Hospitals need to examine patients lying, tilted and standing, with still X-ray pictures and live images, without moving them between machines. We want a remote-controlled tilting radiography and fluoroscopy table with the X-ray tube over the patient. It stands in an ordinary X-ray room, is wiped with disinfectant daily, and makes short moves all day. IEC 60601-1 and IEC 60601-2-54 apply.

It must take a flat panel of 460 x 460 x 16 mm (430 mm field), a tube assembly 150 mm in diameter, 470 mm long and 20 kg, and a 10 kg collimator. Two 14 mm high-voltage cables with fitted 40 mm plugs come from the generator. The floor takes M16 anchors.

The maker is a medical equipment firm with machining, sheet metal, welding, plastics, electronics and assembly, and suppliers for castings, mouldings, extrusions, gears and drives.

| Need | Target |
|---|---|
| Volume | 200 a year |
| Patient, lying or standing | 200 kg |
| Tilt | 90° upright, at least 12° head-down |
| Level to upright | 35 s at most |
| Step up when upright | 150 mm at most |
| Height of patient surface, level | 1,000 mm at most |
| Detector coverage | at least 1,450 mm along, 600 mm across |
| Focus to detector | 1,000 to 1,800 mm |
| Oblique beam along the patient | at least 40° each way |
| Tube, for use past the table's ends | any direction in the lengthwise upright plane |
| Compression of the patient | at least 80 N, never over 200 N |
| Length of table body; depth over moving parts | 2,350; 1,750 mm at most |
| Height, level, longest distance, beam down | 3,150 mm at most |
| Mass | 1,050 kg at most |
| Supply | 230 V, 3,100 W |

The designer's answer:

**Standing the patient up without a pit**

The step of 150 mm and the surface height of 1,000 mm settle the layout. The body reaches 1,056 mm from its middle. Pivoted there, it needs an axis about 1,100 mm up to clear the floor, and the patient would lie near 1,340 mm. A body that slides while it tilts solves this, but adds an axis under the whole load. I move the pivot 445 mm toward the foot instead, 660 mm above the floor. Upright, the foot end is then 660 - (1,056 - 445) = 49 mm over the floor and 29 mm over the 20 mm base plate. That is less than a foot's height, so every axis runs only while its key is held, and the last 15° of tilt run at half speed. A foot can still be caught unseen, so the foot end and the underside of the footrest, which comes down to 57 mm over the floor, need contact edges that halt the tilt and let it only back. The footrest lifts off, so hanging it on must also connect its edge.

**What the worst pose asks of the tilt axis**

The offset makes the head side heavy. Carriage, column and tube are estimated at 271 kg and can stand 1,045 mm from the pivot: 271 x 9.81 x 1.045 = 2.8 kN m. A centred patient adds 200 x 9.81 x 0.445 = 0.9 kN m. With frame, top, head-down lean and a swung column I estimate 7.1 kN m, still to be tested.

A linear actuator loses. Over 105° its crank arm shrinks to cos 52.5° = 0.61 of its length, so a 400 mm crank needs 29 kN. A toothed sector at 588 mm pitch radius keeps its lever throughout. Module 6, with 196 teeth to the full circle and a 16-tooth pinion, brings the reducer's share down to 7,100 / 12.25 = 580 N m. An 80:1 worm reducer rated 620 N m and a 32:72 belt from an 1,100 W motor complete the train. After mesh losses about 7,300 N m remain, a thin margin: a patient lying 200 / (200 x 9.81) = 0.10 m nearer the head end uses it up. The moment must be worked out for that place, and a larger reducer chosen if it passes the rating. At 1,400 rpm and 2,205:1 the table tilts at 3.8°/s. A second brake of 8 N m sits on the worm and holds 8 x 980 = 7,840 N m if the belt breaks. If the worm wheel or the swing gearhead breaks, only end stops catch the load: both must prove the strength IEC 60601-1 asks, or get a second braked pinion.

The sector hangs in front of the pedestal on a hollow shaft in two 90 mm taper roller bearings.

**One carriage for beam and detector**

Separate carriages would need their alignment controlled at every tilt. I put column and detector on one welded carriage with two size 25 rails. It travels 1,200 mm, so a 430 mm field covers 1,630 mm.

Upright, this axis is a hoist: 271 x 9.81 = 2.7 kN, or 67 N m at the 25 mm pinion radius. The gear motor gives 130 N m. One pinion is not enough over a standing patient, so a second runs in the same rack on a 160 N m fall brake with its own encoder.

**Swinging, lifting and turning the tube**

The column swings about an axis 900 mm up, at the patient surface, so an oblique beam stays on the same anatomy. The panel lies 56 mm lower and does not swing. At 45° the central ray therefore moves 56 mm on it, within the field.

With the table upright the column lies level. Mast, arm and head put up to 66 x 9.81 x 1.81 = 1.17 kN m on the swing axis, the column about 0.55 kN m more. A gearhead of 350 N m through a 90:15 arc gives 2.1 kN m before losses. A crossed roller bearing of 115 x 240 mm carries it.

A steel mast, 100 x 80 x 5 mm, slides in the column on two size 20 rails. Its 20 x 5 ball screw has a safety nut. Mast, arm and head weigh 650 N; 2.4 N m on a 5 mm lead gives 3.0 kN before losses.

The tube turns on two thin ball bearings round a 56 mm bore. The head is about 29 N m out of balance, against 15 x 90/22 = 61 N m before losses. A fixed pin and lug can never allow a whole turn, so the stop is a loose ring that lets the head reach 182° each way.

**A top the beam can pass**

The patient lies on a bought carbon sandwich panel, 12 mm thick. Extruded aluminium side rails with two bonded 30 x 8 mm steel flats each carry it, outside the beam. I estimate 5 mm of sag under 200 kg. The top shifts 240 mm across: a 20 N m worm motor gives 20 / 0.030 = 667 N before losses through a line shaft with a pinion at each end, so the top cannot skew.

The footrest hangs on two latch pins of 9.8 mm. Upright, 200 kg shear them with 980 / 75 = 13 MPa. The outermost holes that fit the pins put its face 100 mm over the floor.

**Pressing, but gently**

The cone folds into the column's housing so that the beam is free for plain pictures. A link and a 20:10 chain bring it onto the central ray. A 12 x 4 ball screw lowers it. Motor current sets 98 N at the screw. A coupling slips at 0.075 N m, which is 2π x 0.075 / 0.004 = 118 N; with the weight of the moving parts I reckon 180 N on the patient.

**Processes for 200 a year**

Castings and injection moulds would tie every change to a tool. Structure is S235 plate and tube, laser-cut or sawn, then welded. Rail seats are ground after welding, because heat moves them. Loaded tilt and swing gears are 42CrMo4; the lighter gears are C45. Large curved covers are vacuum-formed ABS, which asks for draft and round corners. Flat and rolled covers are mostly sheet metal, and small guards are printed. Motors, reducers, rails, screws, bearings and imaging units are bought.

**Cables through a tilting body**

The high-voltage plugs arrive fitted. A 40 mm plug beside a 14 mm cable needs 54 mm, so the tilt shaft is bored 60 mm and the spindle 56 mm. The cables run through the shaft, along the beam, round a drag chain, in a loop behind the mast and along the arm. Imaging cables touch no control board. One stop loop cuts all drives, and the brakes close.

**Putting it together and getting at it**

The pedestal is anchored and fitted with its drive, then shaft and sector, frame, carriage, column, head and top. The bar at the head end stays loose until the top has run from stop to stop, which aligns it. The covers of the table body and the pedestal go on last. The rear cover opens reducer, motor and electrics. The tube stays mounted while its plugs are changed with the front shell off.

**Check against the brief**

- Volume: met by the chosen processes; they need forming moulds and three extrusion dies, but no casting or injection tool.
- Patient of 200 kg: to be tested under load.
- Tilt: met, 90° and 15°. Time: 75 / 3.8 + 15 / 1.9 = 28 s, to be tested at full load because the torque margin is thin.
- Step: met, 100 mm. Surface: met, 910 mm at the rails.
- Coverage: met, 1,630 x 670 mm.
- Focus to detector: met, 1,000 to 1,800 mm.
- Oblique beam: met at 45° with the table level. Missed upright with the carriage toward the foot, and near the middle at long focus distances, where the head would reach the floor. A higher pivot gains only 50 mm before the step is missed: does the buyer need 40° there?
- Tube direction: met, 182° each way, with room limits held by the controller.
- Compression: 98 N from the screw alone and a 180 N limit on the patient, to be tested. Missed upright with the column swung 45° toward the foot, where the cone presses upward against its 62 N of weight: 98 - 62 x sin 45° = 54 N. The motor's force must follow the pose, and motor and coupling be resized for it.
- Length: met, 2,112 mm. Depth: met, 1,578 mm with the grid in.
- Height: met, 2,832 mm. Tilting at long distance reaches higher and is limited by the controller.
- Mass: estimated at 850 kg; a sum over the pieces comes nearer 940 kg. Both are inside the limit; to be weighed.
- Supply: 230 V met. Outputs add up to 1,100 + 1,500 + 200 = 2,800 W, so losses decide: at 80% in the tilt motor and 90% in the supplies, 1,100 / 0.8 + 1,700 / 0.9 = 3,264 W, which is too much. While the table tilts, the controller must therefore hold the 48 V output to 1,000 W: 1,100 / 0.8 + 1,200 / 0.9 = 2,708 W, which would meet the limit. This hold isn't in the model yet; it must be added and tested.
- Given parts: met for size, with a 500 mm tray for the panel, 150 mm saddles and a 530 mm cover for the tube, a mount for the collimator and five 18 mm holes for M16 anchors. The pull on the anchors is still to be worked out.
- Daily wiping: a closed foil covers the keys, but it isn't shown that ABS and paint stand the disinfectants; the buyer must name these for a test.
- Short moves all day: not shown. Heat in tilt motor and reducer, and the life of gears, rails and screws, must be worked out from the buyer's number of moves.
- IEC standards: missed as long as a foot can be caught unseen, or the worm wheel or the swing gearhead is unproven; the rest is to be tested.

Weak spots remain. Only the controller keeps the head off the floor, and the unfolded compression arm off the footrest. Both can crush feet and need contact edges too, working without it: the head's must halt every axis, the arm's travel and swing, and let them only back. How far they run on after contact is to be tested. The control board's driver for the shift motor is still to be tested for running without a break; a full stroke takes 6 s.

**Feet and falling loads come first**

The contact edges and the proof of both gears hold up the release. The model that follows has neither the edges nor a second braked pinion on tilt or swing. For the edges I still have to work out a circuit that lets an axis run only back, contacts on the footrest that stand the daily wiping, and a rubber that gives way further than the axis runs on. For the gears I need the torques at which the makers' worm wheel and gearhead break; if these are too low, each axis needs that second pinion.

design.py (build123d, millimetres) builds the pieces and their assembly, and ends with product, the parts list, where each made piece names the folder of its shop programs. Its other words: bodies: what moves as one, the first standing still; joins: how the copies of a body hold; joints: a tree, each at 0 in the pose drawn; stops: copies that meet at the end of a range; couples: gears, screws, belts and cables; followers: pushed along until they touch; cables: drawn only; order: each copy with the way it comes from, and how far; show: about six seconds of the product at work; stands: false if it is held, hung or bolted down; mounted: what a wall, door or bench holds; pushed: stays until it is moved on; limbs: a latch, tab or flap that bends as part of its piece; carries: the load of its use; yearly: how many are made in a year; spec: the ratings, loads, sizes and flows of such a product; drives: what moves each axis; tools: tool points with their payload; tolerances: datums, sizes and fits that matter, by piece. Part 1 of 8:

FILE: design.py
"""Tilting radiography and fluoroscopy table with an over-table tube."""
import math
from functools import cache

from build123d import *


UP, DOWN, FRONT, BACK, LEFT, RIGHT = (0, 0, 1), (0, 0, -1), (0, -1, 0), (0, 1, 0), (-1, 0, 0), (1, 0, 0)
SIDES = (-1, 1)


def grid(us, vs):
    return [(u, v) for u in us for v in vs]


def pair(half, middle=0):
    return [middle - half, middle + half]


def row(middle, pitch, count):
    return [middle + pitch * (k - (count - 1) / 2) for k in range(count)]


def polar(radius, angle, centre=(0, 0)):
    return centre[0] + radius * math.cos(math.radians(angle)), centre[1] + radius * math.sin(math.radians(angle))


def ring(diameter, count, first=0, centre=(0, 0)):
    return [polar(diameter / 2, first + 360 * k / count, centre) for k in range(count)]


def about(centres, pattern):
    return [(u + du, v + dv) for u, v in centres for du, dv in pattern]


def tan(angle):
    return math.tan(math.radians(angle))


def cos(angle):
    return math.cos(math.radians(angle))


# ---- Axes. Heights in each link are measured from that link's axis.
TILT_X, TILT_Z = 445, 660  # the pivot lies toward the foot end, which so clears the floor by 50
COLUMN_X, SWING_Z = 115, 900
ARM_Z = 2037  # the tube turns about the arm
TILT_RANGE, SWING_RANGE, TURN_RANGE = [-15, 90], [-45, 45], [-182, 182]
TRAVEL, SHIFT, PRESS = 600, [-140, 100], 260  # the column to each side of the middle; the top to front and rear; stroke of the cone
PANEL_Z, FOCUS_Z, SID = 844, 1969, (1000, 1800)  # detector face, focal spot, least and most distance between them
SID_RANGE = [d - (FOCUS_Z - PANEL_Z) for d in SID]

# ---- Threads and teeth
PITCH = {3: 0.5, 4: 0.7, 5: 0.8, 6: 1, 8: 1.25, 10: 1.5, 12: 1.75, 14: 2, 16: 2}
CLEAR = {3: 3.4, 4: 4.5, 5: 5.5, 6: 6.6, 8: 9, 10: 11, 12: 13.5, 14: 15.5, 16: 17.5}
CAP_HEAD = {3: (5.5, 2.5), 4: (7, 3), 5: (8.5, 4), 6: (10, 5), 8: (13, 6), 10: (16, 8), 12: (18, 10), 14: (21, 12), 16: (24, 14)}  # ISO 4762: head and key
COUNTERBORE = {4: 8.5, 5: 9.5, 6: 11, 8: 15, 12: 20}
PRESSURE_ANGLE, BACKLASH, ROOT_ROUND = 20, 0.06, 0.2  # backlash and root radius in modules
GRINDING, PILOT_PLAY = 0.5, 0.05  # what is ground off a seat after welding; play of a pilot in its bore
# Cut edges that a hand meets are broken before coating: small pieces in the tumbler, covers and plates on the router, tube ends and the short ends of flanges with a rotary burr, 0.2 to 0.6
EDGE_BREAK, LEAF_BREAK = 0.4, 0.2  # the chamfer on covers and plates, and on the latch leaves

# ---- Base and pedestal, about the tilt axis
BASE_X, BASE_Y, BASE_T, BASE_CORNER = (-770, 165), (268, 835), 20, (160, 107)
ANCHORS, ANCHOR_D = [*grid((-720, -300, 115), [315]), (-720, 690), (125, 690)], 18  # for M16 floor anchors
WALL_Y, WALL_T, FRAME_Y, FRAME_T, SKIN_T, PED_DEPTH = 565, 20, 750, 15, 6, 218
PED_LEFT, PED_REACH, PED_FOOT = -605, 80, BASE_T - TILT_Z
PED_SLOPE = -TILT_RANGE[0]  # the roof falls away under the carriage at full head-down tilt
ARCH = [(-584, PED_FOOT), (-584, -130), (-170, -30), (-110, -135), (55, -135), (55, PED_FOOT)]  # service opening
REAR_COVER_Y, REAR_COVER_T, REAR_COVER_DEPTH, REAR_SCREWS = 835, 2, 70, grid([775], row(-424, 187, 3))
HUB_D, HUB_BORE, HUB_SEATS = 190, 140, (49.5, 160)  # the cups' shoulders, from the front
TAPER_BORE, TAPER_OD, TAPER_T, TAPER_CUP = 90, 160, 32.5, 26  # 30218
SHAFT_BORE, SHAFT_FLANGE, SHAFT_FLANGE_T, SHAFT_SPIGOT, SHAFT_NECK, SHAFT_L = 60, 190, 25, (100, 8), 110, 246
SHAFT_SCREWS = ring(154, 8, 22.5)
CUP_FIT, CONE_FIT, RING_FIT = 0.08, 0.06, 0.03  # interference of the tapers' cups, of the front cone, and of the thin ball bearings
SEAL_W, KM_D, KM_T, KM_PITCH = 12, 120, 16, 2  # lip seal and KM18 lock nut

# ---- Tilt drive
SECTOR_Y, SECTOR_T, SECTOR_COVER_R, SECTOR_COVER_T = 505, 25, 610, 2
SECTOR_TOP, SECTOR_DOWELS, SECTOR_DOWEL = 104.5, grid(pair(400), [15]), (16, 40)  # the rail bed rests on the top edge until the dowels draw it up
TILT_MODULE, SECTOR_TEETH, TILT_TEETH, TILT_PINION_W = 6, 196, 16, 40  # 7100 N m bend the teeth with 185 MPa, a fifth of their strength
TILT_PINION_ANGLE = 233
TILT_PINION = polar(TILT_MODULE * (SECTOR_TEETH + TILT_TEETH) / 2, TILT_PINION_ANGLE)
SECTOR_TOOTHED = (208, 332)  # the arc that has teeth
SECTOR_WINDOWS, SECTOR_WINDOW_R = [(196, 238), (262, 300), (312, 344)], (170, 490)
SECTOR_BOLTS = [*grid((-480, -320, -170, 170, 320, 480), [70]), *grid((-480, 170, 320, 480), [-10])]
SECTOR_COVER_SCREWS = [*grid(pair(130), [-70]), *[polar(540, a) for a in row(270, 40, 5)]]
SECTOR_COVER_GAP, COVER_STANDOFF = 8, 7.1  # the cover stands off the turning pinion; hole of an M5 self-clinching standoff
STOP_T, STOP_PAST = 25, 2  # stop blocks, and how many degrees past a range they meet
TILT_STOP_R, TILT_STOP_HALF, TILT_STOP_HOLES = 400, 3, pair(17)  # middle radius, half angle, screws along the radius
SECTOR_STOPS = [270 + end + s * (2 * TILT_STOP_HALF + STOP_PAST) for s, end in zip(SIDES, TILT_RANGE)]
TILT_SWITCHES = [polar(TILT_STOP_R, a) for a in pair(4.5, 270)]  # they see the sector's blocks come
REDUCER_BOLTS = ring(220, 6, 30)
REDUCER_RATIO, REDUCER_FLANGE, REDUCER_FLANGE_T, REDUCER_NOSE, REDUCER_W, WORM_RISE, REDUCER_SHAFT = 80, 245, 14, 90, 144, 110, 42
REDUCER_SHOULDER, TILT_PINION_L, TILT_PINION_HUB, END_WASHER = 25, 54.5, 76, (70, 5)  # from the flange; over the hub; diameter and thickness
END_WASHER_SCREWS = ring(55, 6, 30)
SENSOR_SHAFT, SENSOR_BUSH, SENSOR_NUT, SENSOR_RISE = 6, (10, 0.75), (14, 2.5), 41  # the tilt potentiometer: its thread and nut, and how far it stands behind the reducer
SENSOR_STUB, SENSOR_GAP = 14, 2  # the output's rear end, and where the coupling begins on it
SENSOR_BRACKET, SENSOR_BRACKET_W, SENSOR_BRACKET_T, SENSOR_SCREWS = (-15, 24, 50), 36, 2, grid([40], pair(9))  # its tip, web and foot, from the axis
GUARD_D, GUARD_WALL, GUARD_H, GUARD_EAR_T, GUARD_MOUTH = 132, 3, 64, 6, 55  # over the tilt pinion; a half angle that leaves no finger room
GUARD_SCREWS = [polar(78, a) for a in pair(62, TILT_PINION_ANGLE)]
WORM_Y = WALL_Y + WALL_T + REDUCER_FLANGE_T + REDUCER_W / 2
WORM_END, WORM_SHAFT = 130, 28  # the shoulders of motor shaft and worm; the worm's end
MOTOR_X = TILT_PINION[0] - WORM_END
BRAKE_D, BRAKE_L, BRAKE_BORE, BRAKE_DISC, BRAKE_SCREWS = 103, 50, 19, (80, 7, 14), ring(90, 3, 90)  # on the worm's far end: it holds the table without the belt
BELT_PITCH, BELT_TEETH, BELT_W, PULLEY_TEETH, BELT_CENTRES = 5, 120, 15, (32, 72), 166.96  # HTD 5M
WORM_Z = TILT_PINION[1] + WORM_RISE
MOTOR_Z = WORM_Z + BELT_CENTRES
MOTOR_D, MOTOR_L, MOTOR_SHAFT, MOTOR_SPIGOT, MOTOR_BOLTS = 156, 295, 19, 80, ring(100, 4, 45)  # IEC 80 B14 with brake
PULLEY_HUB, PULLEY_L, PULLEY_GAP, BELT_LAND = 10, 30, 10, 0.57
MOTOR_BRACKET_T, MOTOR_BRACKET_H, MOTOR_FOOT_SCREWS = 6, 170, grid([-52], pair(68))

# ---- Electrics in the pedestal, about the tilt axis
PANEL_BOX, PANEL_T, PANEL_GAP = (-195, 50, -625, -150), 4, 20
PANEL_SCREWS = grid((-183, 38), (-613, -162))
SUPPLY_48, SUPPLY_48_SIZE, SUPPLY_48_HOLES = (-125, -460), (127, 278, 83), grid(pair(40), pair(110))
SUPPLY_24, SUPPLY_24_SIZE, SUPPLY_24_HOLES = (-5, -515), (97, 159, 30), grid(pair(38.5), pair(58.5))
INVERTER, INVERTER_SIZE, INVERTER_HOLES = (-150, -240), (72, 128, 130), grid([0], pair(70))
CONTACTOR, CONTACTOR_SIZE, CONTACTOR_HOLES, LUG_T = (0, -325), (45, 66, 86), grid([0], pair(39)), 4
CHOPPER, CHOPPER_SIZE, CHOPPER_HOLES = (-300, -110), (50, 130, 60), grid([0], pair(71))  # it lies across, on the wall that takes its heat
FUSES, FUSES_SIZE, FUSES_HOLES = (-232, -540), (36, 60, 50), grid([0], pair(36))  # of the 48 V branches, on the wall
BREAKER, BREAKER_SIZE, BREAKER_HOLES, BREAKER_BOSS = (-255, -550), (38, 51, 47), grid(pair(9.5), pair(21)), (32, 28)  # in the rear cover
BOARD_SIZE, BOARD_T, BOARD_HOLES, BOARD_GAP = (120, 90), 1.6, grid(pair(55), pair(40)), 8
BUS_PLUGS, PLUG_H = grid(row(0, 24, 4), [30]) + [(-48, 0)], 9  # console, harness, keypad, supply, drivers
IO_PLUGS = grid(row(0, 19, 6), [-30]) + [(52, 16)]  # two switches, two motors, coil, sensor, home switch
MAIN_BOARD, NODE_BOARD = (-35, -222), (-226, 19)  # in the pedestal and on the carriage
SOCKETS, FITTING_D = grid(row(-80, 55, 5), [-540]), 25  # mains, control, stator, image and dose plugs
HV_CLAMP, HV_CLAMP_SIZE, HV_PITCH = (0, 819), (53, 30, 27), 29  # DIN 3015-3; the rear cover is notched round it, so no plug has to pass that cover
REAR_VENTS = grid(row(-280, 110, 3), row(-250, 16, 9)) + grid(pair(55, -445), row(-560, 16, 7))  # air goes in below and out behind the inverter
REAR_VENT = (80, 6)
HV_D = 14  # high-voltage cable
EARTH_STUDS, LUG_L, LUG_SHEET, LOCK_WASHER_T = [(-88, -295), (-230, -480)], 20, 0.8, 0.6  # on the panel and on the rear cover
WALL_EARTH, BEAM_EARTH, UPRIGHT_EARTH = (-150, -125), (-450, 35), (-100, -108)  # a screw of its own in each weldment, on a spot left bare of paint
BUSH_HOLE, CABLE_HOLE = 22, 50  # for the grommets that keep cables off sheet edges
HV_WAY, TWIN_HOLE = 56, 24  # the potted 40 mm plug (IEC 60526) passes beside the other cable; two cable holes so far apart give that room in a tube
SWITCH_D, SWITCH_L, SWITCH_GAP, SWITCH_NUT = 12, 40, 2, (17, 4)  # inductive limit switches, set on their threads and locked

# ---- Profile rails: rail width, rail height, waist, height over the block, gap under it, block length
RAIL_25, RAIL_20 = (23, 22, 16.6, 36, 5.5, 84), (20, 17.5, 14.6, 30, 4.6, 78)
RAIL_PITCH, RAIL_SINK = 120, (9, 8.5)  # holes; their counterbores in size 25 and 20
BLOCK_25_HOLES, BLOCK_20_HOLES, BLOCK_20_FLANGE_HOLES = grid(pair(22.5), pair(28.5)), grid(pair(18), pair(16)), grid(pair(20), pair(26.5))
STOP_OFFSET, STOP_ASIDE = 6.5, 13  # radius of an M8 stop screw's head, and how far it stands beside the rail

# ---- Table body, heights from the tilt axis
BEAM, BEAM_WALL, BEAM_Y, BEAM_Z, BEAM_CAP_T = 140, 6, 415, 35, 5
CROSS_X, CROSS_Y, CROSS_W, CROSS_H, CROSS_WALL, CROSS_FOOT = 1023, (-410, 505), 50, 100, 5, 30
CROSS_IN, CROSS_TOP = CROSS_X - CROSS_W / 2, CROSS_FOOT + CROSS_H - GRINDING
BEAM_L, BEAM_BACK = 2 * (CROSS_IN - BEAM_CAP_T), BEAM_Y + BEAM / 2
BEAM_INLET_Z, BEAM_OUTLET_X, BEAM_OUTLET_HALF = 3, -330, 30  # cables come in from the tilt shaft, and leave by two holes
BEAM_OUTLETS = grid(pair(BEAM_OUTLET_HALF, BEAM_OUTLET_X), [BEAM_Z])
PAD_L, PAD_T = 1080, 20
BED_L, BED_Y, BED_T, SEAT_W = 1860, (345, 575), 12, 30
BED_Z = BEAM_Z + BEAM / 2
TRAVEL_RAIL_Y, TRAVEL_RAIL_L, TRAVEL_RAIL_Z = (385, 500), 1800, BED_Z + BED_T - GRINDING
TRAVEL_RAIL_HOLES = row(0, RAIL_PITCH, 15)
TRAVEL_MODULE, TRAVEL_TEETH, RACK_SIDE, RACK_Y, RACK_GAPS = 2.5, 20, 25, 560, (-98, 115)  # first and last gap, from the driven pinion
TRAVEL_DRIVE_X, FALL_BRAKE_X = -200, 170  # from the column: upright, the carriage hangs on either of two pinions
RACK_HOLES = row(65, 160, 11)  # from the driven pinion
BUFFER_D, BUFFER_L, BUFFER_Y, BUFFER_RISE, BUFFER_STUD = 50, 20, 442.5, 45, (10, 28)  # level with the deck; the drive's 3700 N press the rubber with 1.9 MPa
BUFFER_PLATE, BUFFER_STEM = (54, 20, 72), (42, 37)  # the guide blocks slide on past its stem
ROOF_Y, ROOF_Z, ROOF_T, ROOF_SCREWS = (310, 581), 197, 2, grid((365, 550), [BED_Z + BED_T / 2])  # over rails, rack and pinion; the deck runs under it
STIFFENER, STIFFENER_Y = (30, 15, 2), (335, 520)  # tubes under the roof
TIE_Y, TIE_W, TIE_H, TIE_WALL = -390, 40, 60, 5
OUTRIGGER_X, OUTRIGGER_W, OUTRIGGER_H, OUTRIGGER_WALL, OUTRIGGER_TOP = (-800, -560), 40, 30, 3, 12
TROUGH_X, TROUGH_W, TROUGH_T, TROUGH_H = (-860, -420), 104, 3, 40
CHAIN_Y, CHAIN_W, CHAIN_H, CHAIN_R, CHAIN_WALL = 926, 90, 70, 110, 8
CHAIN_LOOP_X, CHAIN_ENDS, CHAIN_LINKS = -728, (-430, -145), 5  # the loop's centre; fixed and moving end; links in the loop
CHAIN_Z = OUTRIGGER_TOP + TROUGH_T + CHAIN_H / 2 + CHAIN_R
CHAIN_HOLES, CHAIN_END_L = grid([-30], pair(22)), 70  # from each end; the moving end link
CHAIN_LID_X, CHAIN_LID_T = -300, 3  # the lid over the last links

# ---- Sideways drive of the top
SHIFT_BLOCKS = (-40, 340)
SHIFT_RAIL_Y = (SHIFT_BLOCKS[0] + SHIFT[0] - RAIL_20[5] / 2, SHIFT_BLOCKS[1] + SHIFT[1] + RAIL_20[5] / 2)
SHIFT_RAIL_HOLES = row(0, RAIL_PITCH, 6)
SHIFT_MODULE, SHIFT_TEETH, SHIFT_RACK, SHIFT_GAPS = 2, 30, (40, 20), (-20, 26)
LINE_D, LINE_Y, LINE_Z, LINE_L = 16, -285, CROSS_TOP + 2, 1988  # line shaft
BUSH_D, BUSH_FLANGE, BUSH_PLATE_T, BUSH_PLATE_SCREWS = 22, 3, 12, [(-10, -70), (60, -70)]
SHIFT_STOP, SHIFT_STOP_PLATE = (SHIFT_RAIL_Y[0] - 4 - LINE_Y, 13), (26, 10, 20)  # a screw at the front, a welded plate at the rear
SHIFT_GUARD, SHIFT_GUARD_WALL, SHIFT_GUARD_SCREWS = (36, -50, 24, 32), 2.5, grid(pair(12), [-43])  # half width, foot, top, depth
SHIM_PACK, LINE_FLOAT = (22, 3), 0.5  # 0 to 6 mm of shims at each end suit the line shaft to the welded frame's length
SHIFT_PINION_X = CROSS_IN - BUSH_PLATE_T - BUSH_FLANGE - LINE_FLOAT - SHIM_PACK[1]
SHIFT_PINION_W, SHIFT_HUB, PIN_D, PIN_L = 18, (30, 16), 5, 28
SHIFT_PINION_L, LINE_BORE = SHIFT_PINION_W + SHIFT_HUB[1], LINE_D + 0.05
SHIFT_PIN_X = SHIFT_PINION_X - SHIFT_PINION_W - SHIFT_HUB[1] / 2
SHIFT_MOTOR_X, TORQUE_ARM_T, TORQUE_ARM_SCREWS = -915, 4, grid((-22, -45), [TIE_Y - LINE_Y])
SHIFT_RACK_HOLES = grid(row(20, 110, 3), [13])
WORM_DRUM, WORM_W, WORM_OFFSET, WORM_HOLES, WORM_MOTOR, WORM_COLLAR = 62, 45, 25, grid(pair(22), pair(22)), (42, 45, 145), (30, 16)  # small worm gear motors
SHIFT_MOTOR_PIN = SHIFT_MOTOR_X + WORM_W + WORM_COLLAR[1] / 2

# ---- Apron, heights from the tilt axis
APRON_X, APRON_Y, APRON_SEAM, APRON_R = 1055, -478, -322, 45
APRON_FOOT, APRON_EDGE, APRON_SLOPE, HUMP_X, HUMP_Z = 28, 153, 40, 880, 177  # a finger's gap stays under the front rail of the laden top
APRON_WALL, APRON_ROUND, PAN_ROUND, APRON_DRAFT, DRAFT = 3, 8, 16, 1.5, 3
TRIM = 0.1  # a formed cover's trimmed rim stands off what it meets
KEYPAD_X, BULGE, BULGE_FLAT, BULGE_FOOT, BULGE_R = -187, 60, 162, 243, 60
KEYPAD_SIZE, KEYPAD_T, KEYPAD_WINDOW, KEYPAD_Y = (300, 60), 2, (288, 48), -507
KEYPAD_R, BEZEL_W, BEZEL_T, BEZEL_GLUE = 12, 6.5, 4, 0.1
KEYS, KEY_D, STOP_BUTTON_X = grid(row(-30, 30, 7), pair(11)), 13, 108
FOIL_T, KEY_WINDOW, STOP_BUTTON_HOLE = 0.3, 15, 16.2  # the keys are pressed through one closed foil, which keeps liquids out
STOP_COLLAR = (38, 33, 12)  # outside, inside, height
KEY_PLUGS = [(-73, 0), (77, 0)]  # under the board: bus and stop button
KEY_BOARD, KEY_BOARD_X, KEY_BOARD_HOLES = (230, 44), -28, grid((-106, 13, 109), pair(17))
BUMPER_Z, BUMPER_T, SEAM_STRIP_Y = (130, 145), 1, (-329, -294)
END_COVER_T, END_COVER_Y, END_COVER_TOP, END_LOBE = 2, 512, 156, (275, 335, 0)
APRON_BRACKET_X, APRON_BRACKET_W, PAN_POST = (-850, -520, 200, 800), 60, 30
RIB_X, RIB_T, RIB_REAR, RIB_GAP = (-760, -450, 76, 460, 850), 6, -335, 1  # they carry whoever leans on the apron
PAN_INSET, PAN_TAPER, PAN_Y = 5, 8, 342
END_POST_Y = (-200, 200)
BEARER_X, BEARER, BEARER_POST_Y = row(0, 410, 4), (10, 25), (-30, 320)  # flat bars from tie to beam, from which the pan hangs
PAN_POSTS = [*grid(APRON_BRACKET_X, [TIE_Y]), *grid(pair(CROSS_X), END_POST_Y), *grid(BEARER_X, BEARER_POST_Y)]

# ---- Table top, heights from the underside of its side rails
TOP_L, TOP_W, TOP_Z, TOP_RAIL_H, TOP_CAP_T = 2100, 880, 870 - GRINDING, 40, 4
TOP_RAIL_IN, TOP_RAIL_FLAT, TOP_GROOVE = 374, 38, (7, 15, 7)  # inner edge, flat top; accessory groove from, to, deep
BOARD_SLOT, LAMINATE_T, LAMINATE_PLAY = (16, 17), 12, 0.5  # the panel's underside and its bite into each rail; room for glue
RAIL_CORE, RAIL_CORE_Y, RAIL_CORE_Z, RAIL_CORE_PLAY = (30, 8), 413, (2.5, 28), 0.2  # two steel flats in each rail: 200 kg bend the top by 5 mm at most
RAIL_HOLE = 7  # ISO 273 coarse for M6: the holes at both ends of the rail meet the threads of one flat
RAIL_CORE_LEDGE, RAIL_CHAMFER, LATCH_DEPTH = 3, (18, 7), 8.5  # the chamfer passes the detector when the top is shifted
BAR, BAR_L, BAR_SINK, BAR_END_SCREWS, BAR_END_HOLE, RAIL_END_SCREW = 50, 870, 35, grid(pair(12), pair(418)), 7, (434, 27)
BAR_COVER_T, BAR_COVER_L, BAR_COVER_SCREWS = 2, (106, 160), grid((-280, -170, 170, 280), [-14])
LATCH_HOLES, LATCH_Z, LATCH_D, LATCH_PLAY = [s * x for s in SIDES for x in (425, 715, 900)], 27, 10, 0.2
STRAP_HOLES, STRAP_D = pair(1020), 6.6  # too small for a latch pin: from there the footrest would reach the floor
SHOE_X, SHOE_L, SHOE_IN, SHOE_OUT, SHOE_H, SHOE_R = 900, 296, 366, 452, 88, 20
SHOE_GRIP, SHOE_GRIP_DEPTH = ((-110, 5), (46, 66)), 4  # a recess for the fingers
SHOE_PLAY, TONGUE_PLAY = 1.2, 0.8  # at each side, and over and under the tongue: room for weld pull and powder
LATCH_BITE, LATCH_COLLAR, LATCH_NECK, LATCH_HEAD = 8, (12, 2), (5, 2.6), (9, 1.5)  # the pin: how deep it goes into the rail; diameters and lengths
LEAF, LEAF_T, LEAF_SCREWS, LEAF_JOGGLE, LEAF_KEYHOLE = (-18, 110, 22), 0.8, (85, 100), (62, 76), 12  # latch spring: from, to, wide
LATCH_PROUD = 8  # how far the latch stands off the shoe at most
FOOT_X, FOOT_T, FOOT_DEPTH, FOOT_DRAFT = 1008, 12, 28, 5
FOOT_OUTLINE, FOOT_R, FOOT_SILL = [(390, 172), (256, 422)], 70, 43  # knee and top corner
TREAD_INSET, TREAD_T, TREAD_NOTCH = 27, 3, 29
GUSSET_L, GUSSET_H, GUSSET_T = 110, 90, 15

# ---- Carriage, about the swing axis
DECK_L, DECK_T, DECK_Y, DECK_BLOCKS = 520, 20 - GRINDING, 345, grid(pair(215), TRAVEL_RAIL_Y)
DECK_Z = TILT_Z + TRAVEL_RAIL_Z + RAIL_25[3] - SWING_Z
WIPER_T, WIPER_GAP, WIPER_SCREWS = 10, 2, grid((385, 545), [DECK_Z + DECK_T / 2])  # they shut both ends of the deck
UPRIGHT_Y, UPRIGHT_T, CARRIAGE_FOOT = 592, 20 - GRINDING, -125
UPRIGHT = [(-288, CARRIAGE_FOOT), (288, CARRIAGE_FOOT), (288, -40), (215, 130), (100, 228), (-75, 240), (-150, 125), (-288, 125)]
TRAVEL_DRIVE, FALL_BRAKE = grid((TRAVEL_DRIVE_X, FALL_BRAKE_X), [TILT_Z + TRAVEL_RAIL_Z + RACK_SIDE + TRAVEL_MODULE * (TRAVEL_TEETH / 2 - 1) - SWING_Z])
GEARBOX_FLANGE, GEARBOX_FLANGE_T, GEARBOX_PILOT, GEARBOX_SHAFT, GEARBOX_L, GEARBOX_HOLES = 96, 10, 68, 25, 208, ring(110, 4, 45)
GEARBOX_NOSE, FALL_BRAKE_L, BRAKE_LEAD = 22, 135, (53, 115)  # the bearing in the nose stands close to the teeth: the carriage's weight bends the shaft with 47 MPa; the brake lead's sockets
PINION_HUB, PINION_SEAT, PINION_SET, TRAVEL_PINION_L = 42, 26, 7, 38  # the seat is measured from the flange
SLEW_BORE, SLEW_OD, SLEW_W, SLEW_ROLLERS, SLEW_INNER, SLEW_OUTER = 115, 240, 28, 178, ring(139, 12, 15), ring(217, 12, 15)
SLEW_SPIGOT, SLEW_PILOT, SLEW_RELIEF, SLEW_SINK, SLEW_RECESS = 5.5, 100, 192, 8.6, 2
SWING_MODULE, ARC_TEETH, SWING_TEETH, ARC_T, ARC_INNER, ARC_SPAN = 5, 90, 15, 25, 180, (0, 108)  # 1720 N m bend the teeth with 210 MPa
SWING_D, SWING_PILOT, SWING_SHAFT, SWING_SEAT, SWING_EAR = 125, 90, 35, 4, 58  # the right-angle gearhead, and half the plate that it stands on
SWING_ELBOW, SWING_MOTOR_D, SWING_MOTOR_L = (80, -135), 62, 205  # its bevel stage and where that lies; the motor points down from it
SWING_PINION_HUB, SWING_PINION_L, SWING_PINION_W = 58, 41, 24
SWING_ANGLE = 52
SWING_DRIVE = polar(SWING_MODULE * (ARC_TEETH + SWING_TEETH) / 2, SWING_ANGLE)
ARC_SCREWS = [polar(200, a) for a in row(SWING_ANGLE, 14, 7)]
ARC_DOWELS, ARC_DOWEL, SWING_HOLES = [polar(200, a) for a in pair(35, SWING_ANGLE)], (6, 40), ring(112, 4, SWING_ANGLE + 45)
SWING_STOP_R, SWING_STOP_HALF, SWING_STOP_HOLES = 150, 7, pair(12)
SWING_STOP_RADII = [SWING_STOP_R + r for r in SWING_STOP_HOLES]
UPRIGHT_STOPS = pair(SWING_RANGE[1] + STOP_PAST + 2 * SWING_STOP_HALF, 90)
SWING_SWITCHES = grid(pair(136), [6])  # they see the column's edge come
POST, POSTS = 25, grid(pair(270), [-106])
DRUM_R, DRUM_DEPTH, DRUM_ROUND, DRUM_WALL, DRUM_BACK_Y, DRUM_BACK_T, DRUM_FOOT = 345, 47, 46, 3, 872, 3, -135
FINGER_GAP = 25  # IEC 60601-1, table 20
DRUM_Y = SHOE_OUT + LATCH_PROUD + SHIFT[1] + FINGER_GAP  # the footrest's latch is the top's outermost point
DRUM_SCREWS = [*grid(pair(275), [-60]), (-45, 218)]
CHEEK_SPAN, HOOD_END, HOOD_R, COVER_T, LEAD = (67.5, 111.5), 67.5, 331, 2, 8  # degrees from upright; a rolled sheet ends in a flat lead
SHUTTER_R, SHUTTER_SPAN, SHUTTER_TRAVEL, CATCH = 337, (66.7, 111.5), 47, (LEAD, 24, 3)  # it lies under the cheek, and the hood draws it out by a catch
TRACK_R, TRACK_T, TRACK_GROOVE, TRACK_PLAY = 332, 8, (3, 5), 0.5  # the shutters' edges run in these grooves
SPEAKER, SPEAKER_CUP, SPEAKER_Y, SPEAKER_D = polar(294, 141), 72, 610, 50
DRUM_INLET, CHAIN_END = 150, (CHAIN_ENDS[1] - COLUMN_X, TILT_Z + CHAIN_Z + CHAIN_R - SWING_Z)
DETECTOR, DETECTOR_T, TRAY, TRAY_T, TRAY_H = 460, 16, 500, 2, 37
BEAM_STOP = (DETECTOR, 490, 2)  # lead behind the panel, to IEC 60601-2-54; as shielding it falls under 2011/65/EU, annex IV, 5
TRAY_Z = PANEL_Z - DETECTOR_T - BEAM_STOP[2] - TRAY_T - SWING_Z
DETECTOR_HOLES, TRAY_SCREWS, LID_SCREWS = grid(pair(210), pair(210)), grid(row(0, 190, 3), [TRAY_Z + 20]), grid(pair(241), pair(130))
CHAMBER, GRID, GUIDE_L, GUIDE_GROOVE = (22.5, 5), (30, 3), 490, 4  # ion chamber and grid: height in the tray and thickness
# With the top brought forward the grid is drawn out: for children and limbs, or to change it for one focused at 1600, which serves from 1300 on
GRID_GRIP, GRID_HANDLE, GRID_SLOT = 8, (180, 36, (20, 36)), (110, 18, 21)  # its edge in the handle; the handle's width, depth and heights; the slot for the fingers and its place
MAGNET, MAGNETS = (6, 3), grid(pair(72), [24.5])  # they hold the handle to the tray; the grid lies level lengthwise at any tilt
FORK_T, FORK_Z, FORK_TAIL, FORK_DROP = 10, (-108, -38), 470, 23  # it drops where the top's rear rail and the roof pass
DETECTOR_CABLE, DETECTOR_WAY = (-136, -55), 34  # through the tray, the upright and the drum's back
HARNESS_INLETS = [*grid(pair(16, -202), [14]), DETECTOR_CABLE]  # in the drum's back: harness; servo cable; image, dose and earth

# ---- Column, about the swing axis
CORE_W, CORE_Y, CORE_FRONT_T, CORE_SIDE_T, CORE_BACK_Y, CORE_BACK_T, CORE_BACK_W = 182, 643, 15 - GRINDING, 10, 842, 6, 190
CORE_WINDOWS = [((750, 815), (-60, 150)), *[((784, 818), (z, z + 170)) for z in (400, 620, 840)]]
CORE_FOOT, CORE_TOP, CAP_T = -85, 1102, 6
NOTCH_W, NOTCH_Z, NOTCH_LIP = 108, 935, (20, 1022)  # at least SID a finger's gap stays under the arm; depth and top of the folded edges
COLUMN_W, COLUMN_R, COLUMN_BACK_R, COLUMN_FOOT, COLUMN_SEAMS = 204, 8, 4, 335, (715, 790)
CORE_SCREWS = grid(pair(CORE_W / 2 - CORE_SIDE_T / 2), row(510, 270, 5))
BACK_COVER_SCREWS, CAP_SCREWS = grid(pair(62), (400, 740, 1060)), grid(pair(CORE_W / 2 - CORE_SIDE_T / 2), (680, 815))
HOOD_Y, HOOD_SCREWS = (644, 857), grid(pair(60), [352])
MAST_W, MAST_D, MAST_WALL, MAST_Y, MAST_FOOT = 100, 80, 5, 702, 120
MAST_BLOCKS, MAST_SHIM = (160, 360), (63, 52, 2)  # the shims are ground to suit the width between the rails
MAST_RAIL_Z = (MAST_BLOCKS[0] + SID_RANGE[0] - RAIL_20[5] / 2, MAST_BLOCKS[1] + SID_RANGE[1] + RAIL_20[5] / 2)
MAST_RAIL_HOLES = sorted([*row(0, RAIL_PITCH, 5), *pair(3.5 * RAIL_PITCH), *pair(4 * RAIL_PITCH)])  # none lies behind the swing motor
MAST_STOPS = [(MAST_Y + 16, MAST_RAIL_Z[0] - 4), (MAST_Y + 16, MAST_RAIL_Z[1] + 4)]
LIFT_Y, LIFT_SCREW_Z, LIFT_NUT_Z = 807, (-25, 885), 145  # axis; ends of the thread; seat of the nut
BALL_20, BALL_12 = (20, 15, 40, 12, 20), (12, 10, 30, 8, 15)  # ball screws: thread; journal and its length; drive end and its length
NUT_20, NUT_12 = (36, 51, 58, 10, 44, ring(47, 4, 45), 6), (24, 30, 40, 8, 30, ring(32, 4, 45), 4)  # body, length, flange and its thickness, flats, holes, screws
SAFETY_NUT, LIFT_KEY = (NUT_20[0], 25, NUT_20[2], 5, *NUT_20[4:]), (46, 58)  # a plain nut under the ball nut's screws, which catches the mast if the balls are lost; the key in the screw's end
LIFT_UNIT, PRESS_UNIT, UNIT_FOOT = (90, 82, grid(pair(38), (12, 62))), (56, 70, grid(pair(23), (10, 52))), 10  # bearing and motor mounts: width, length, holes
LIFT_MOTOR, PRESS_MOTOR = (62, 128, 40, ring(70, 4, 45), 5), (42, 85, 26, ring(48, 4, 45), 3)  # flange, length, pilot, holes, screws
COUPLING_L, COUPLING_SCREWS = 30, (6, 24)
MOTOR_FLANGE_T, TAIL_W, TAIL_JOURNAL, TAIL_FOOT, TAIL_HOLES = 6, 20, 13, 34, grid(pair(25), [-10])
NUT_BLOCK, NUT_BLOCK_SCREWS, NUT_BLOCK_GRIP, NUT_PLAY = (80, 92, 40), grid(pair(29), (10, 30)), 45, 0.1
COLUMN_INLET = (-51, 0)
BUNDLE, LOOP_Y, CLIP_Z, CLIP_W, CLIP_T, CLIP_REACH = 30, 758, (170, 230), 12, 1.4, 22  # the head's five cables, in one sleeve, roll in a loop behind the mast; their clips
LOOP_GUIDE, LOOP_GUIDE_Y, LOOP_GUIDE_Z = (30, 3), 776, (250, 930)  # flats that keep the loop off the ball screw
HOLDER_SCREWS, HOLDER_TAB, HOLDER_T = grid((668, 700), (368, 406)), 12, 9
HOLDER_FRAME, HOLDER_WINDOW = (-249, CORE_Y - 13, (342, 420)), ((-208, -116), (356, 390))  # the frame's outer end, its face and its heights
HOLDER_WEB, HOLDER_WEB_Z = [(-244.5, 634.5), (-205, 578)], (270, 348)
HOLDER_CUP, HOLDER_CUP_D, HOLDER_CUP_Z = (-194, 555), (46, 60), (262, 308)  # at full swing a finger's gap stays over the top's rail

# ---- Compression unit, about the swing axis
HOUSING_W, HOUSING_DRAFT, HOUSING_WALL, HOUSING_ROUND, HOUSING_CROWN = 180, 3, 3, 20, 170
HOUSING_SIDE = [(700, 183), (503, 190), (422, 915), (700, 942)]
HOUSING_NOTCH = (DRUM_Y - 9, 352)  # clears the foot cover
KEYHOLE_Z, KEYHOLE_R, SLOT_W, SLOT_Z = 640, 59, 54, 226
RECESS_DEPTH, RECESS_FOOT = 18, 595  # the dish behind the parked cone
HOUSING_BRACKETS, HOUSING_SCREW_Y = grid(pair(73), (385, 700)), 618
PRESS_X, PRESS_BLOCK_Z, SLIDER_T, SLIDER_H = -14, 663, 8, 70  # the cone is parked at the top of its stroke
SLIDER_R, SLIDER_WASHER = 10, (9, 1)  # inner radius of its bends; ISO 7092 washers under the block's screws
PRESS_RAIL_Z = (PRESS_BLOCK_Z - PRESS - RAIL_20[5] / 2, PRESS_BLOCK_Z + RAIL_20[5] / 2)
HOME_SWITCH = (-55, PRESS_BLOCK_Z)  # it sees the slider at the top
PRESS_RAIL_HOLES = row(0, RAIL_PITCH, 3)
PRESS_STOPS = [(PRESS_X + STOP_ASIDE, PRESS_RAIL_Z[0] - STOP_OFFSET), (PRESS_X + STOP_ASIDE, PRESS_RAIL_Z[1] + STOP_OFFSET)]
PRESS_SCREW, PRESS_SCREW_Z, HANGER_X = (-50, 579), (415, 745), 16
PRESS_UNIT_SCREWS, PRESS_CABLES = about([(PRESS_SCREW[0], PRESS_SCREW_Z[1])], PRESS_UNIT[2]), (-66, 860)
SHELF_Z = PRESS_BLOCK_Z + SLIDER_H / 2 + SLIDER_T
# The arm unfolds like a Z: a link swings out from the slider, and a chain round a fixed sprocket turns the white arm on its elbow the other way
ROLLER_PITCH, ROLLER_D, ROLLER_PLATE, ROLLER_WIDTHS, SPROCKET_T = 12.7, 8.51, 11.8, (7.75, 17), 7.2  # chain 08B-1: at full compression it pulls 2.6 kN, a seventh of its strength
FOLD_TEETH, FOLD_ROLLERS, LINK_L = (20, 10), (31, 13), 222  # rollers before and after the turnbuckle
TURNBUCKLE, SPANNER_SLOT = (6, 10, 44), (76, 7, 30)  # it takes up the chain's slack: thread, flats and length; place, width and inner end of the slot in the case
FOLD_RANGE = [0, 90 * FOLD_TEETH[1] / (FOLD_TEETH[0] - FOLD_TEETH[1])]  # of the link, until the cone points down
FOLD_Y, CONE_PARKED = 531, 629
CONE_Z = FOLD_Y - LINK_L * cos(FOLD_RANGE[1] - 90)  # from the elbow: unfolded, the cone stands on the central ray
ELBOW_Z = CONE_PARKED - CONE_Z
FOLD_Z = ELBOW_Z + LINK_L
FOLD_SHAFT, FOLD_JOURNAL, FOLD_HOLES, HANGER = 14, (20, 26, 20), grid(pair(44), pair(20)), (46, 52)  # the journal runs in a bush in the fixed sprocket, which the screws clear; half sizes of the hanger
LINK_X, LINK_T, SPROCKET_X, FIXED_HUB = -13, 12, -7, 45  # the faces that look at each other
ELBOW_PIN, ELBOW_FIT, ELBOW_BORE, ELBOW_BUSH_L, ELBOW_HUB, ELBOW_PLAY = (16, 45, 8, 16), 0.01, 15.98, 22, 28, 0.2  # a hardened pin with a thread in its end, pressed through the link, m6 in P7; the chain bends it with 62 MPa
ELBOW_END, ELBOW_WASHER = LINK_X - LINK_T + ELBOW_PIN[1], (30, 1.5)
CASE_H, CASE_WALL, CASE_GAP, CASE_SCREWS = 21, 2, 1.5, grid((75, 150), [0])  # round the chain
LEVER_X, LEVER_T, LEVER_W, LEVER_L, LEVER_HUB, LEVER_LEAN, LEVER_SCREWS = 9, 10, 22, 190, 52, 28, (150, 180)
ARM_ROOT, ARM_TIP, CONE_ARM_T, ARM_ROUND, ARM_SEAT = [(-56, 19), (-36, 29)], -147, 30, 8, 30  # the cone arm, from the elbow: corners of its root, front of its end; that end, under the cone's axis
CONE_HEAD, CONE_WAIST, CONE_NOSE = ((96, 76), (84, 151)), 101, (76, 188, 20)  # diameters, and how far in front of the elbow they lie
CONE_WALL = 2.4  # the beam passes the nose only: 0.6 mm of aluminium

# ---- Tube arm and head, about the arm's axis
ARM, ARM_WALL, ARM_Y, MAST_CAP_T = 100, 5, 195, 3
OVAL, OVAL_AT, OVAL_BAND, OVAL_T = (160, 46), (515, 14), 10, 3
SLEEVE_Y, SLEEVE_L, SLEEVE_BORE, SLEEVE_SCREWS = 175, 125, 74, (215, 272)
TURN_FRONT, TURN_REAR, CIRCLIP = (70, 90, 10), (65, 85, 10), (62, 74, 2.5)  # bearings 6814 and 6813; groove, rim and thickness
CIRCLIP_PLAY = 0.15
SPINDLE_Y, SPINDLE_BORE, SPINDLE_FLANGE, SPINDLE_FLANGE_T, SPINDLE_WAIST, SPINDLE_SCREWS = 126, HV_WAY, 100, 35, 69, ring(84, 6)
SPINDLE_TAIL, SPINDLE_END, SPINDLE_DOWELS, SPINDLE_DOWEL = 64.9, 330, ring(86, 2, 90), (8, 24)
TURN_MODULE, TURN_TEETH, TURN_GEAR_T, TURN_GEAR_SCREWS = 1.5, (90, 22), 12, ring(90, 4, 45)  # the head is 29 N m out of balance, which bends the teeth with 72 MPa
TURN_GEAR_Y, TURN_GEAR_BORE, TURN_X = SPINDLE_Y + SPINDLE_FLANGE_T, TURN_FRONT[0] + 6, TURN_MODULE * sum(TURN_TEETH) / 2
TURN_MOTOR_D, TURN_MOTOR_L, TURN_PILOT, TURN_SHAFT, TURN_SEAT, TURN_HOLES = 60, 170, 40, 14, 7, ring(52, 4, 45)  # it lies along the arm's right side
TURN_PINION_HUB, TURN_PINION_L = 27, ARM_Y - TURN_SEAT - TURN_GEAR_Y
TURN_PLATE_T, TURN_CASE_R, TURN_CASE_H, TURN_WALL = 5, (73.5, 36), 34, 2.5  # the plate at the arm's end, and the case over the gears
TURN_CASE_SCREWS, TURN_CASE_BOSS = [*grid([62], pair(44)), (-77, 0)], 11
TURN_HOOD_L, TURN_HOOD_R, TURN_HOOD_FOOT, TURN_HOOD_SCREWS, TURN_LEAD_Y = 215, 33.5, (43, 3), grid((230, 380), pair(38)), 390  # over the motor and its lead
STOP_RING_Y, STOP_RING_T, STOP_RING_D, STOP_RING_GAP, STOP_LUG, STOP_PIN = 308, 10, 76, 21.7, (10, 43.5), (8, 10)  # a loose ring, so that the head makes one whole turn and no more
STOP_HOOP, STOP_LUG_ROOT, STOP_RING_BORE = 10, 3, SPINDLE_TAIL + 0.4  # behind the pin's gap the ring is closed, so that the pin cannot spread it
STOP_RING_TRAVEL = 167.3  # until its lug meets the screw in the arm
CIRCLIP_Y = (SLEEVE_Y + SLEEVE_L, STOP_RING_Y + STOP_RING_T / 2 + STOP_HOOP + 0.5)
CRADLE, CRADLE_T, CRADLE_SCREWS = (190, -95, 62), 12, grid(pair(60), (-86, -54))  # width, from, to; the rear shell's screws
FAN, FAN_EAR = (136, 27), 35  # on an ear of the cradle, it draws the tube's warm air out of the cover
FAN_S, FAN_T, FAN_P, FAN_HOLE, FAN_FL, FAN_BORE = 60, 25, 50, 4.3, 4, 57  # its frame: side, depth, screw pitch and holes, flanges, duct
FAN_HUB, FAN_BLADES, FAN_ARMS, FAN_ARM, FAN_WIRE = 31, 7, 3, 3, 1.2  # hub, blades, struts and their depth, leads
FAN_HOLES = grid(pair(FAN_P / 2), pair(FAN_P / 2))
VENT_D, VENTS = 8, about(grid(pair(FAN[0]), FAN[1:]), [(0, 0), *ring(24, 6), *ring(46, 12, 15)])  # in the rear shell
SADDLE_X, SADDLE_T, SADDLE_SCREWS, CLAMP_EARS, CLAMP_EAR_T, CLAMP_GAP = 78, 20, (-75, 10), 85, 18, 1
TUBE_Z, TUBE_D, TUBE_L = -32, 150, 470
HORN_X, HORN_R, HORN_LEAN = 125, 105, 30  # the high-voltage sockets' mouths; they lean to the front, where the 40 mm plugs pass over the clamps
TUBE_DOWELS, TUBE_DOWEL = grid(pair(SADDLE_X), [TUBE_Z]), (10, 60)  # through cradle and saddle into the tube's housing: they aim the beam
PORT_Z, PORT_SCREWS, COLLAR_H, COLLAR_D, COLLAR_BORE, COLLAR_SET = -115, ring(82, 4, 45), 22, 100, 64, (14, (30, 150, 270))
COLLIMATOR_GROOVE = 58  # the collar's three screws lie in it, so that the collimator cannot drop out
COLLIMATOR, COLLIMATOR_Y, COLLIMATOR_TOP = (220, 260, 166), 5, -149
COLLIMATOR_KNOBS, COLLIMATOR_KEYS = [(-38, -124), (61, -124)], grid((-28, 0, 28), [-90])
TAPE_Y, TAPE_Z, COLLIMATOR_PLUG = (54, 132), (-39, -4), (-98, 172, -27)  # the tape measure on its side; the end of the angled plug at its back
SHELL_L, SHELL_Y, SHELL_WALL, SHELL_CORNER, SHELL_EAVE = 530, 15, 3, 50, 7
SHELL_MIDDLE, SHELL_END, SHELL_ROUND = (128, -135, 120), (99, -122, 112), (45, 90)  # half width, bottom, top; top and bottom radius
SKIRT, SKIRT_Z, SKIRT_R = (118, 134), (-145, -45, 55), 24  # half length and width; its rim, knee and where it runs out
SHELL_OPENING = SPINDLE_FLANGE + 4
END_CAP_BACK, END_CAP_ROUND = 3, 8  # set back from the shells' rim
END_CAP_WALL, END_CAP_PLAY, END_CAP_RIM, END_CAP_STEP, END_CAP_SCREW = 4.5, 0.3, 190, (243, 101), (203, 30)  # its rim is deep only at the top, where the screw goes in


# ======== Features that many pieces share

LOW, HIGH = (Align.CENTER, Align.CENTER, Align.MIN), (Align.CENTER, Align.CENTER, Align.MAX)


def at(points, x=None, y=None, z=None):
    """Points of a flat pattern on the plane where one coordinate is given."""
    return [(x, u, v) if x is not None else (u, y, v) if y is not None else (u, v, z) for u, v in points]


def facing(point, way):
    """A place whose z points along way."""
    return Plane(point, x_dir=(0, 1, 0) if abs(way[0]) > 0.9 else Vector(1, 0, 0) - Vector(way) * way[0], z_dir=way).location


def drill(points, way, d, depth):
    """Holes that are entered from the side way."""
    with Locations(*[facing(p, way) for p in points]):
        Cylinder(d / 2, depth, align=HIGH, mode=Mode.SUBTRACT)


def blind(points, way, d, depth):
    """Blind threads, with the tap drill's run-on."""
    drill(points, way, d, depth)
    drill(points, way, d - PITCH[d], depth + 2 * PITCH[d])


def sunk(points, way, d, depth, head):
    """Counterbored holes for cap screws."""
    drill(points, way, CLEAR[d], depth)
    drill(points, way, COUNTERBORE[d], head)

def countersunk(points, way, d, depth):
    """Holes for ISO 10642 screws."""
    drill(points, way, CLEAR[d], depth)
    with Locations(*[facing(p, way) for p in points]):
        Cone(0, 1.12 * d, 1.12 * d, align=HIGH, mode=Mode.SUBTRACT)


def block(x, y, z, mode=Mode.ADD):
    """A box between two values on each axis."""
    with Locations((sum(x) / 2, sum(y) / 2, sum(z) / 2)):
        Box(abs(x[1] - x[0]), abs(y[1] - y[0]), abs(z[1] - z[0]), mode=mode)


def barrel(d, z, mode=Mode.ADD, centre=(0, 0)):
    """A cylinder along z between two heights."""
    with Locations((*centre, min(z))):
        Cylinder(d / 2, abs(z[1] - z[0]), align=LOW, mode=mode)


def outline(points, radius=0, mode=Mode.ADD):
    """A polygon with rounded corners; a third number is a corner's own radius."""
    corners = [p[:2] for p in points]
    if sum(a[0] * b[1] - a[1] * b[0] for a, b in zip(corners, corners[1:] + corners[:1])) < 0:
        corners.reverse()
    face = Face(Wire.make_polygon([(*p, 0) for p in corners]))
    for p in points:
        if r := p[2] if len(p) > 2 else radius:
            face = face.fillet_2d(r, [face.vertices().sort_by_distance((*p[:2], 0))[0]])
    add(face, mode=mode)


def window(u, v, radius=0, mode=Mode.SUBTRACT):
    outline([(u[0], v[0]), (u[1], v[0]), (u[1], v[1]), (u[0], v[1])], radius, mode)


def inset(points, distance):
    """An open polyline moved to its left, with mitred corners."""
    ways = [(Vector(*b[:2]) - Vector(*a[:2])).normalized() for a, b in zip(points, points[1:])]
    normals = [Vector(-w.Y, w.X) for w in [ways[0], *ways, ways[-1]]]
    moved = [Vector(*p[:2]) + (m + n) * (distance / (1 + m.dot(n))) for p, m, n in zip(points, normals, normals[1:])]
    return [(p.X, p.Y) for p in moved]


def strip(points, t, radius):
    """The section of bent sheet: it lies to the left of the points; radius is the inner one of each bend, or a point's third number."""
    turns = [0, *[(b[0] - a[0]) * (c[1] - b[1]) - (b[1] - a[1]) * (c[0] - b[0]) for a, b, c in zip(points, points[1:], points[2:])], 0]
    radii = [p[2] if len(p) > 2 else radius for p in points]
    near = [(*p[:2], turn and r + t * (turn > 0)) for p, turn, r in zip(points, turns, radii)]
    far = [(*p, turn and r + t * (turn < 0)) for p, turn, r in zip(inset(points, t), turns, radii)]
    outline(near + far[::-1])


def flange(a, b, out, up, t, height, radius=None):
    """A square flange along the sheet's edge from a to b. The bend, of inner radius t unless one is given, goes on along out and turns toward up."""
    plane, r = Plane(a, x_dir=out, z_dir=Vector(out).cross(Vector(up))), radius or t
    with BuildSketch(plane) as section:
        strip([(-t, 0), (r + t, 0), (r + t, height)], t, r)
    extrude(section.sketch, amount=(Vector(b) - Vector(a)).length, dir=Vector(b) - Vector(a))


def wedge(radii, angles, corner=0, mode=Mode.ADD):
    """Part of a ring, between two radii and two angles."""
    arcs = [Edge.make_three_point_arc(*[polar(r, a) for a in (angles[0], sum(angles) / 2, angles[1])]) for r in radii]
    face = Face(Wire([arcs[0], Edge.make_line(arcs[0] @ 1, arcs[1] @ 1), arcs[1], Edge.make_line(arcs[1] @ 0, arcs[0] @ 0)]))
    face = face if face.normal_at().Z > 0 else -face
    add(face.fillet_2d(corner, face.vertices()) if corner else face, mode=mode)


def tapered_slot(radii, length, mode=Mode.ADD):
    """Two circles, on the origin and on +x, and what lies between them."""
    lean = math.degrees(math.asin((radii[0] - radii[1]) / length))
    ends = [[polar(r, a, (x, 0)) for a in (90 - lean, far, lean - 90)] for r, x, far in zip(radii, (0, length), (180, 0))]
    face = Face(Wire([*[Edge.make_three_point_arc(*end) for end in ends], *[Edge.make_line(ends[0][k], ends[1][k]) for k in (0, 2)]]))
    add(face if face.normal_at().Z > 0 else -face, mode=mode)


def box_section(w, h, wall):
    RectangleRounded(w, h, 2 * wall)
    RectangleRounded(w - 2 * wall, h - 2 * wall, wall, mode=Mode.SUBTRACT)


def turn(profile, mode=Mode.ADD):
    """A turned shape about z, from the corners (radius, z) of its half section."""
    with BuildSketch(Plane.XZ) as section:
        outline(profile)
    revolve(section.sketch, axis=Axis.Z, mode=mode)


def stepped(steps, chamfer_by=0.5):
    """The corners of a turned surface from its steps (diameter, from, to); both ends and the steps' outer corners are chamfered. A bore takes a negative chamfer."""
    points, c = [], abs(chamfer_by)
    for k, (d, a, b) in enumerate(steps):
        first = k == 0 or (d - steps[k - 1][0]) * chamfer_by > 2 * c * c
        last = k == len(steps) - 1 or (d - steps[k + 1][0]) * chamfer_by > 2 * c * c
        points += [(d / 2 - chamfer_by, a), (d / 2, a + c)] if first else [(d / 2, a)]
        points += [(d / 2, b - c), (d / 2 - chamfer_by, b)] if last else [(d / 2, b)]
    return points


def turned(outside, inside, chamfer_by=0.5):
    """The half section of a hollow turned piece."""
    return stepped(outside, chamfer_by) + stepped(inside, -chamfer_by)[::-1]


def gear_outline(module, teeth, span=(0, 360)):
    """The edges of a hobbed rim between two angles, from the middle of one gap to the middle of another; a tooth stands on +x."""
    r, tip, step = module * teeth / 2, ROOT_ROUND * module, 360 / teeth
    deep, half = 1.25 * module - tip, module * (math.pi / 4 + BACKLASH / 2)
    corner = half - deep * tan(PRESSURE_ANGLE) - tip / cos(PRESSURE_ANGLE)

    def rolled(across, height, shift):
        return math.hypot(across, r + height), math.degrees(math.atan2(across, r + height) - shift / r)

    lean = tan(PRESSURE_ANGLE)
    crest = (math.sqrt(r * r + (1 + lean ** -2) * module * (2 * r + module)) - r) / (1 + lean ** -2)
    root = [rolled(s + tip * s / math.hypot(s, deep), -deep - tip * deep / math.hypot(s, deep), s - corner) for s in (0, 0.4 * deep, deep, 1.8 * deep, deep / lean)]
    flank = [rolled(-h / lean, h, -h / lean - half - h * lean) for h in (-0.5 * module, 0, 0.5 * crest, crest)]
    rising = [(radius, a - step / 2) for radius, a in root + flank]
    edges = []
    for k in range(round(span[0] / step), round(span[1] / step)):
        up, down = [[Vector(*polar(radius, k * step + s * a)) for radius, a in rising] for s in (1, -1)]
        ends = [Vector(*polar(rising[0][0], (k + s / 2) * step)) for s in SIDES]
        edges += [Edge.make_spline([ends[0], *up[1:5]]), Edge.make_spline(up[4:]), Edge.make_three_point_arc(up[-1], polar(r + module, k * step), down[-1]),
                  Edge.make_spline(down[:3:-1]), Edge.make_spline([*down[4:0:-1], ends[1]])]
    return edges


def toothed_arc(module, teeth, span, inner):
    """Part of a gear's rim, down to an inner radius."""
    edges = gear_outline(module, teeth, span)
    first, last = edges[0] @ 0, edges[-1] @ 1
    back = [p.normalized() * inner for p in (last, first + last, first)]
    add(Face(Wire([*edges, Edge.make_line(last, back[0]), Edge.make_three_point_arc(*back), Edge.make_line(back[2], first)])))


def rack_outline(module, high, first, last):
    """A rack's side, with gaps at whole pitches from x = 0."""
    pitch, half, tip = math.pi * module, module * (math.pi / 4 + BACKLASH / 2), ROOT_ROUND * module
    floor, mouth = high - 2.25 * module, half + module * tan(PRESSURE_ANGLE)
    corner = half - (1.25 * module - tip) * tan(PRESSURE_ANGLE) - tip / cos(PRESSURE_ANGLE)
    side = [(mouth, high), *[polar(tip, a, (corner, floor + tip)) for a in (-PRESSURE_ANGLE, -55, -90)]]
    left, right = round((first - 0.5) * pitch), round((last + 0.5) * pitch)
    edges, here = [Edge.make_line((left, 0), (right, 0)), Edge.make_line((right, 0), (right, high))], (right, high)
    for k in range(last, first - 1, -1):
        down, up = [[(k * pitch + s * x, z) for x, z in side[::s]] for s in (1, -1)]
        edges += [Edge.make_line(here, down[0]), Edge.make_line(*down[:2]), Edge.make_three_point_arc(*down[1:]), Edge.make_line(down[3], up[0]), Edge.make_three_point_arc(*up[:3]), Edge.make_line(*up[2:])]
        here = up[3]
    add(Face(Wire([*edges, Edge.make_line(here, (left, high)), Edge.make_line((left, high), (left, 0))])))


def meshed(wheel, pinion, bearing):
    """How far a pinion is turned to mesh with a wheel from whose centre it lies at that angle."""
    return bearing + 180 + (bearing * wheel + 180) / pinion


KEY = {12: (4, 1.5), 14: (5, 2), 19: (6, 2.5), 25: (8, 3), 28: (8, 3), 35: (10, 3), 42: (12, 3)}  # DIN 6885: width, and height over the shaft
KEY_PLAY = 0.5  # over the key; also the radius of the keyway's corners
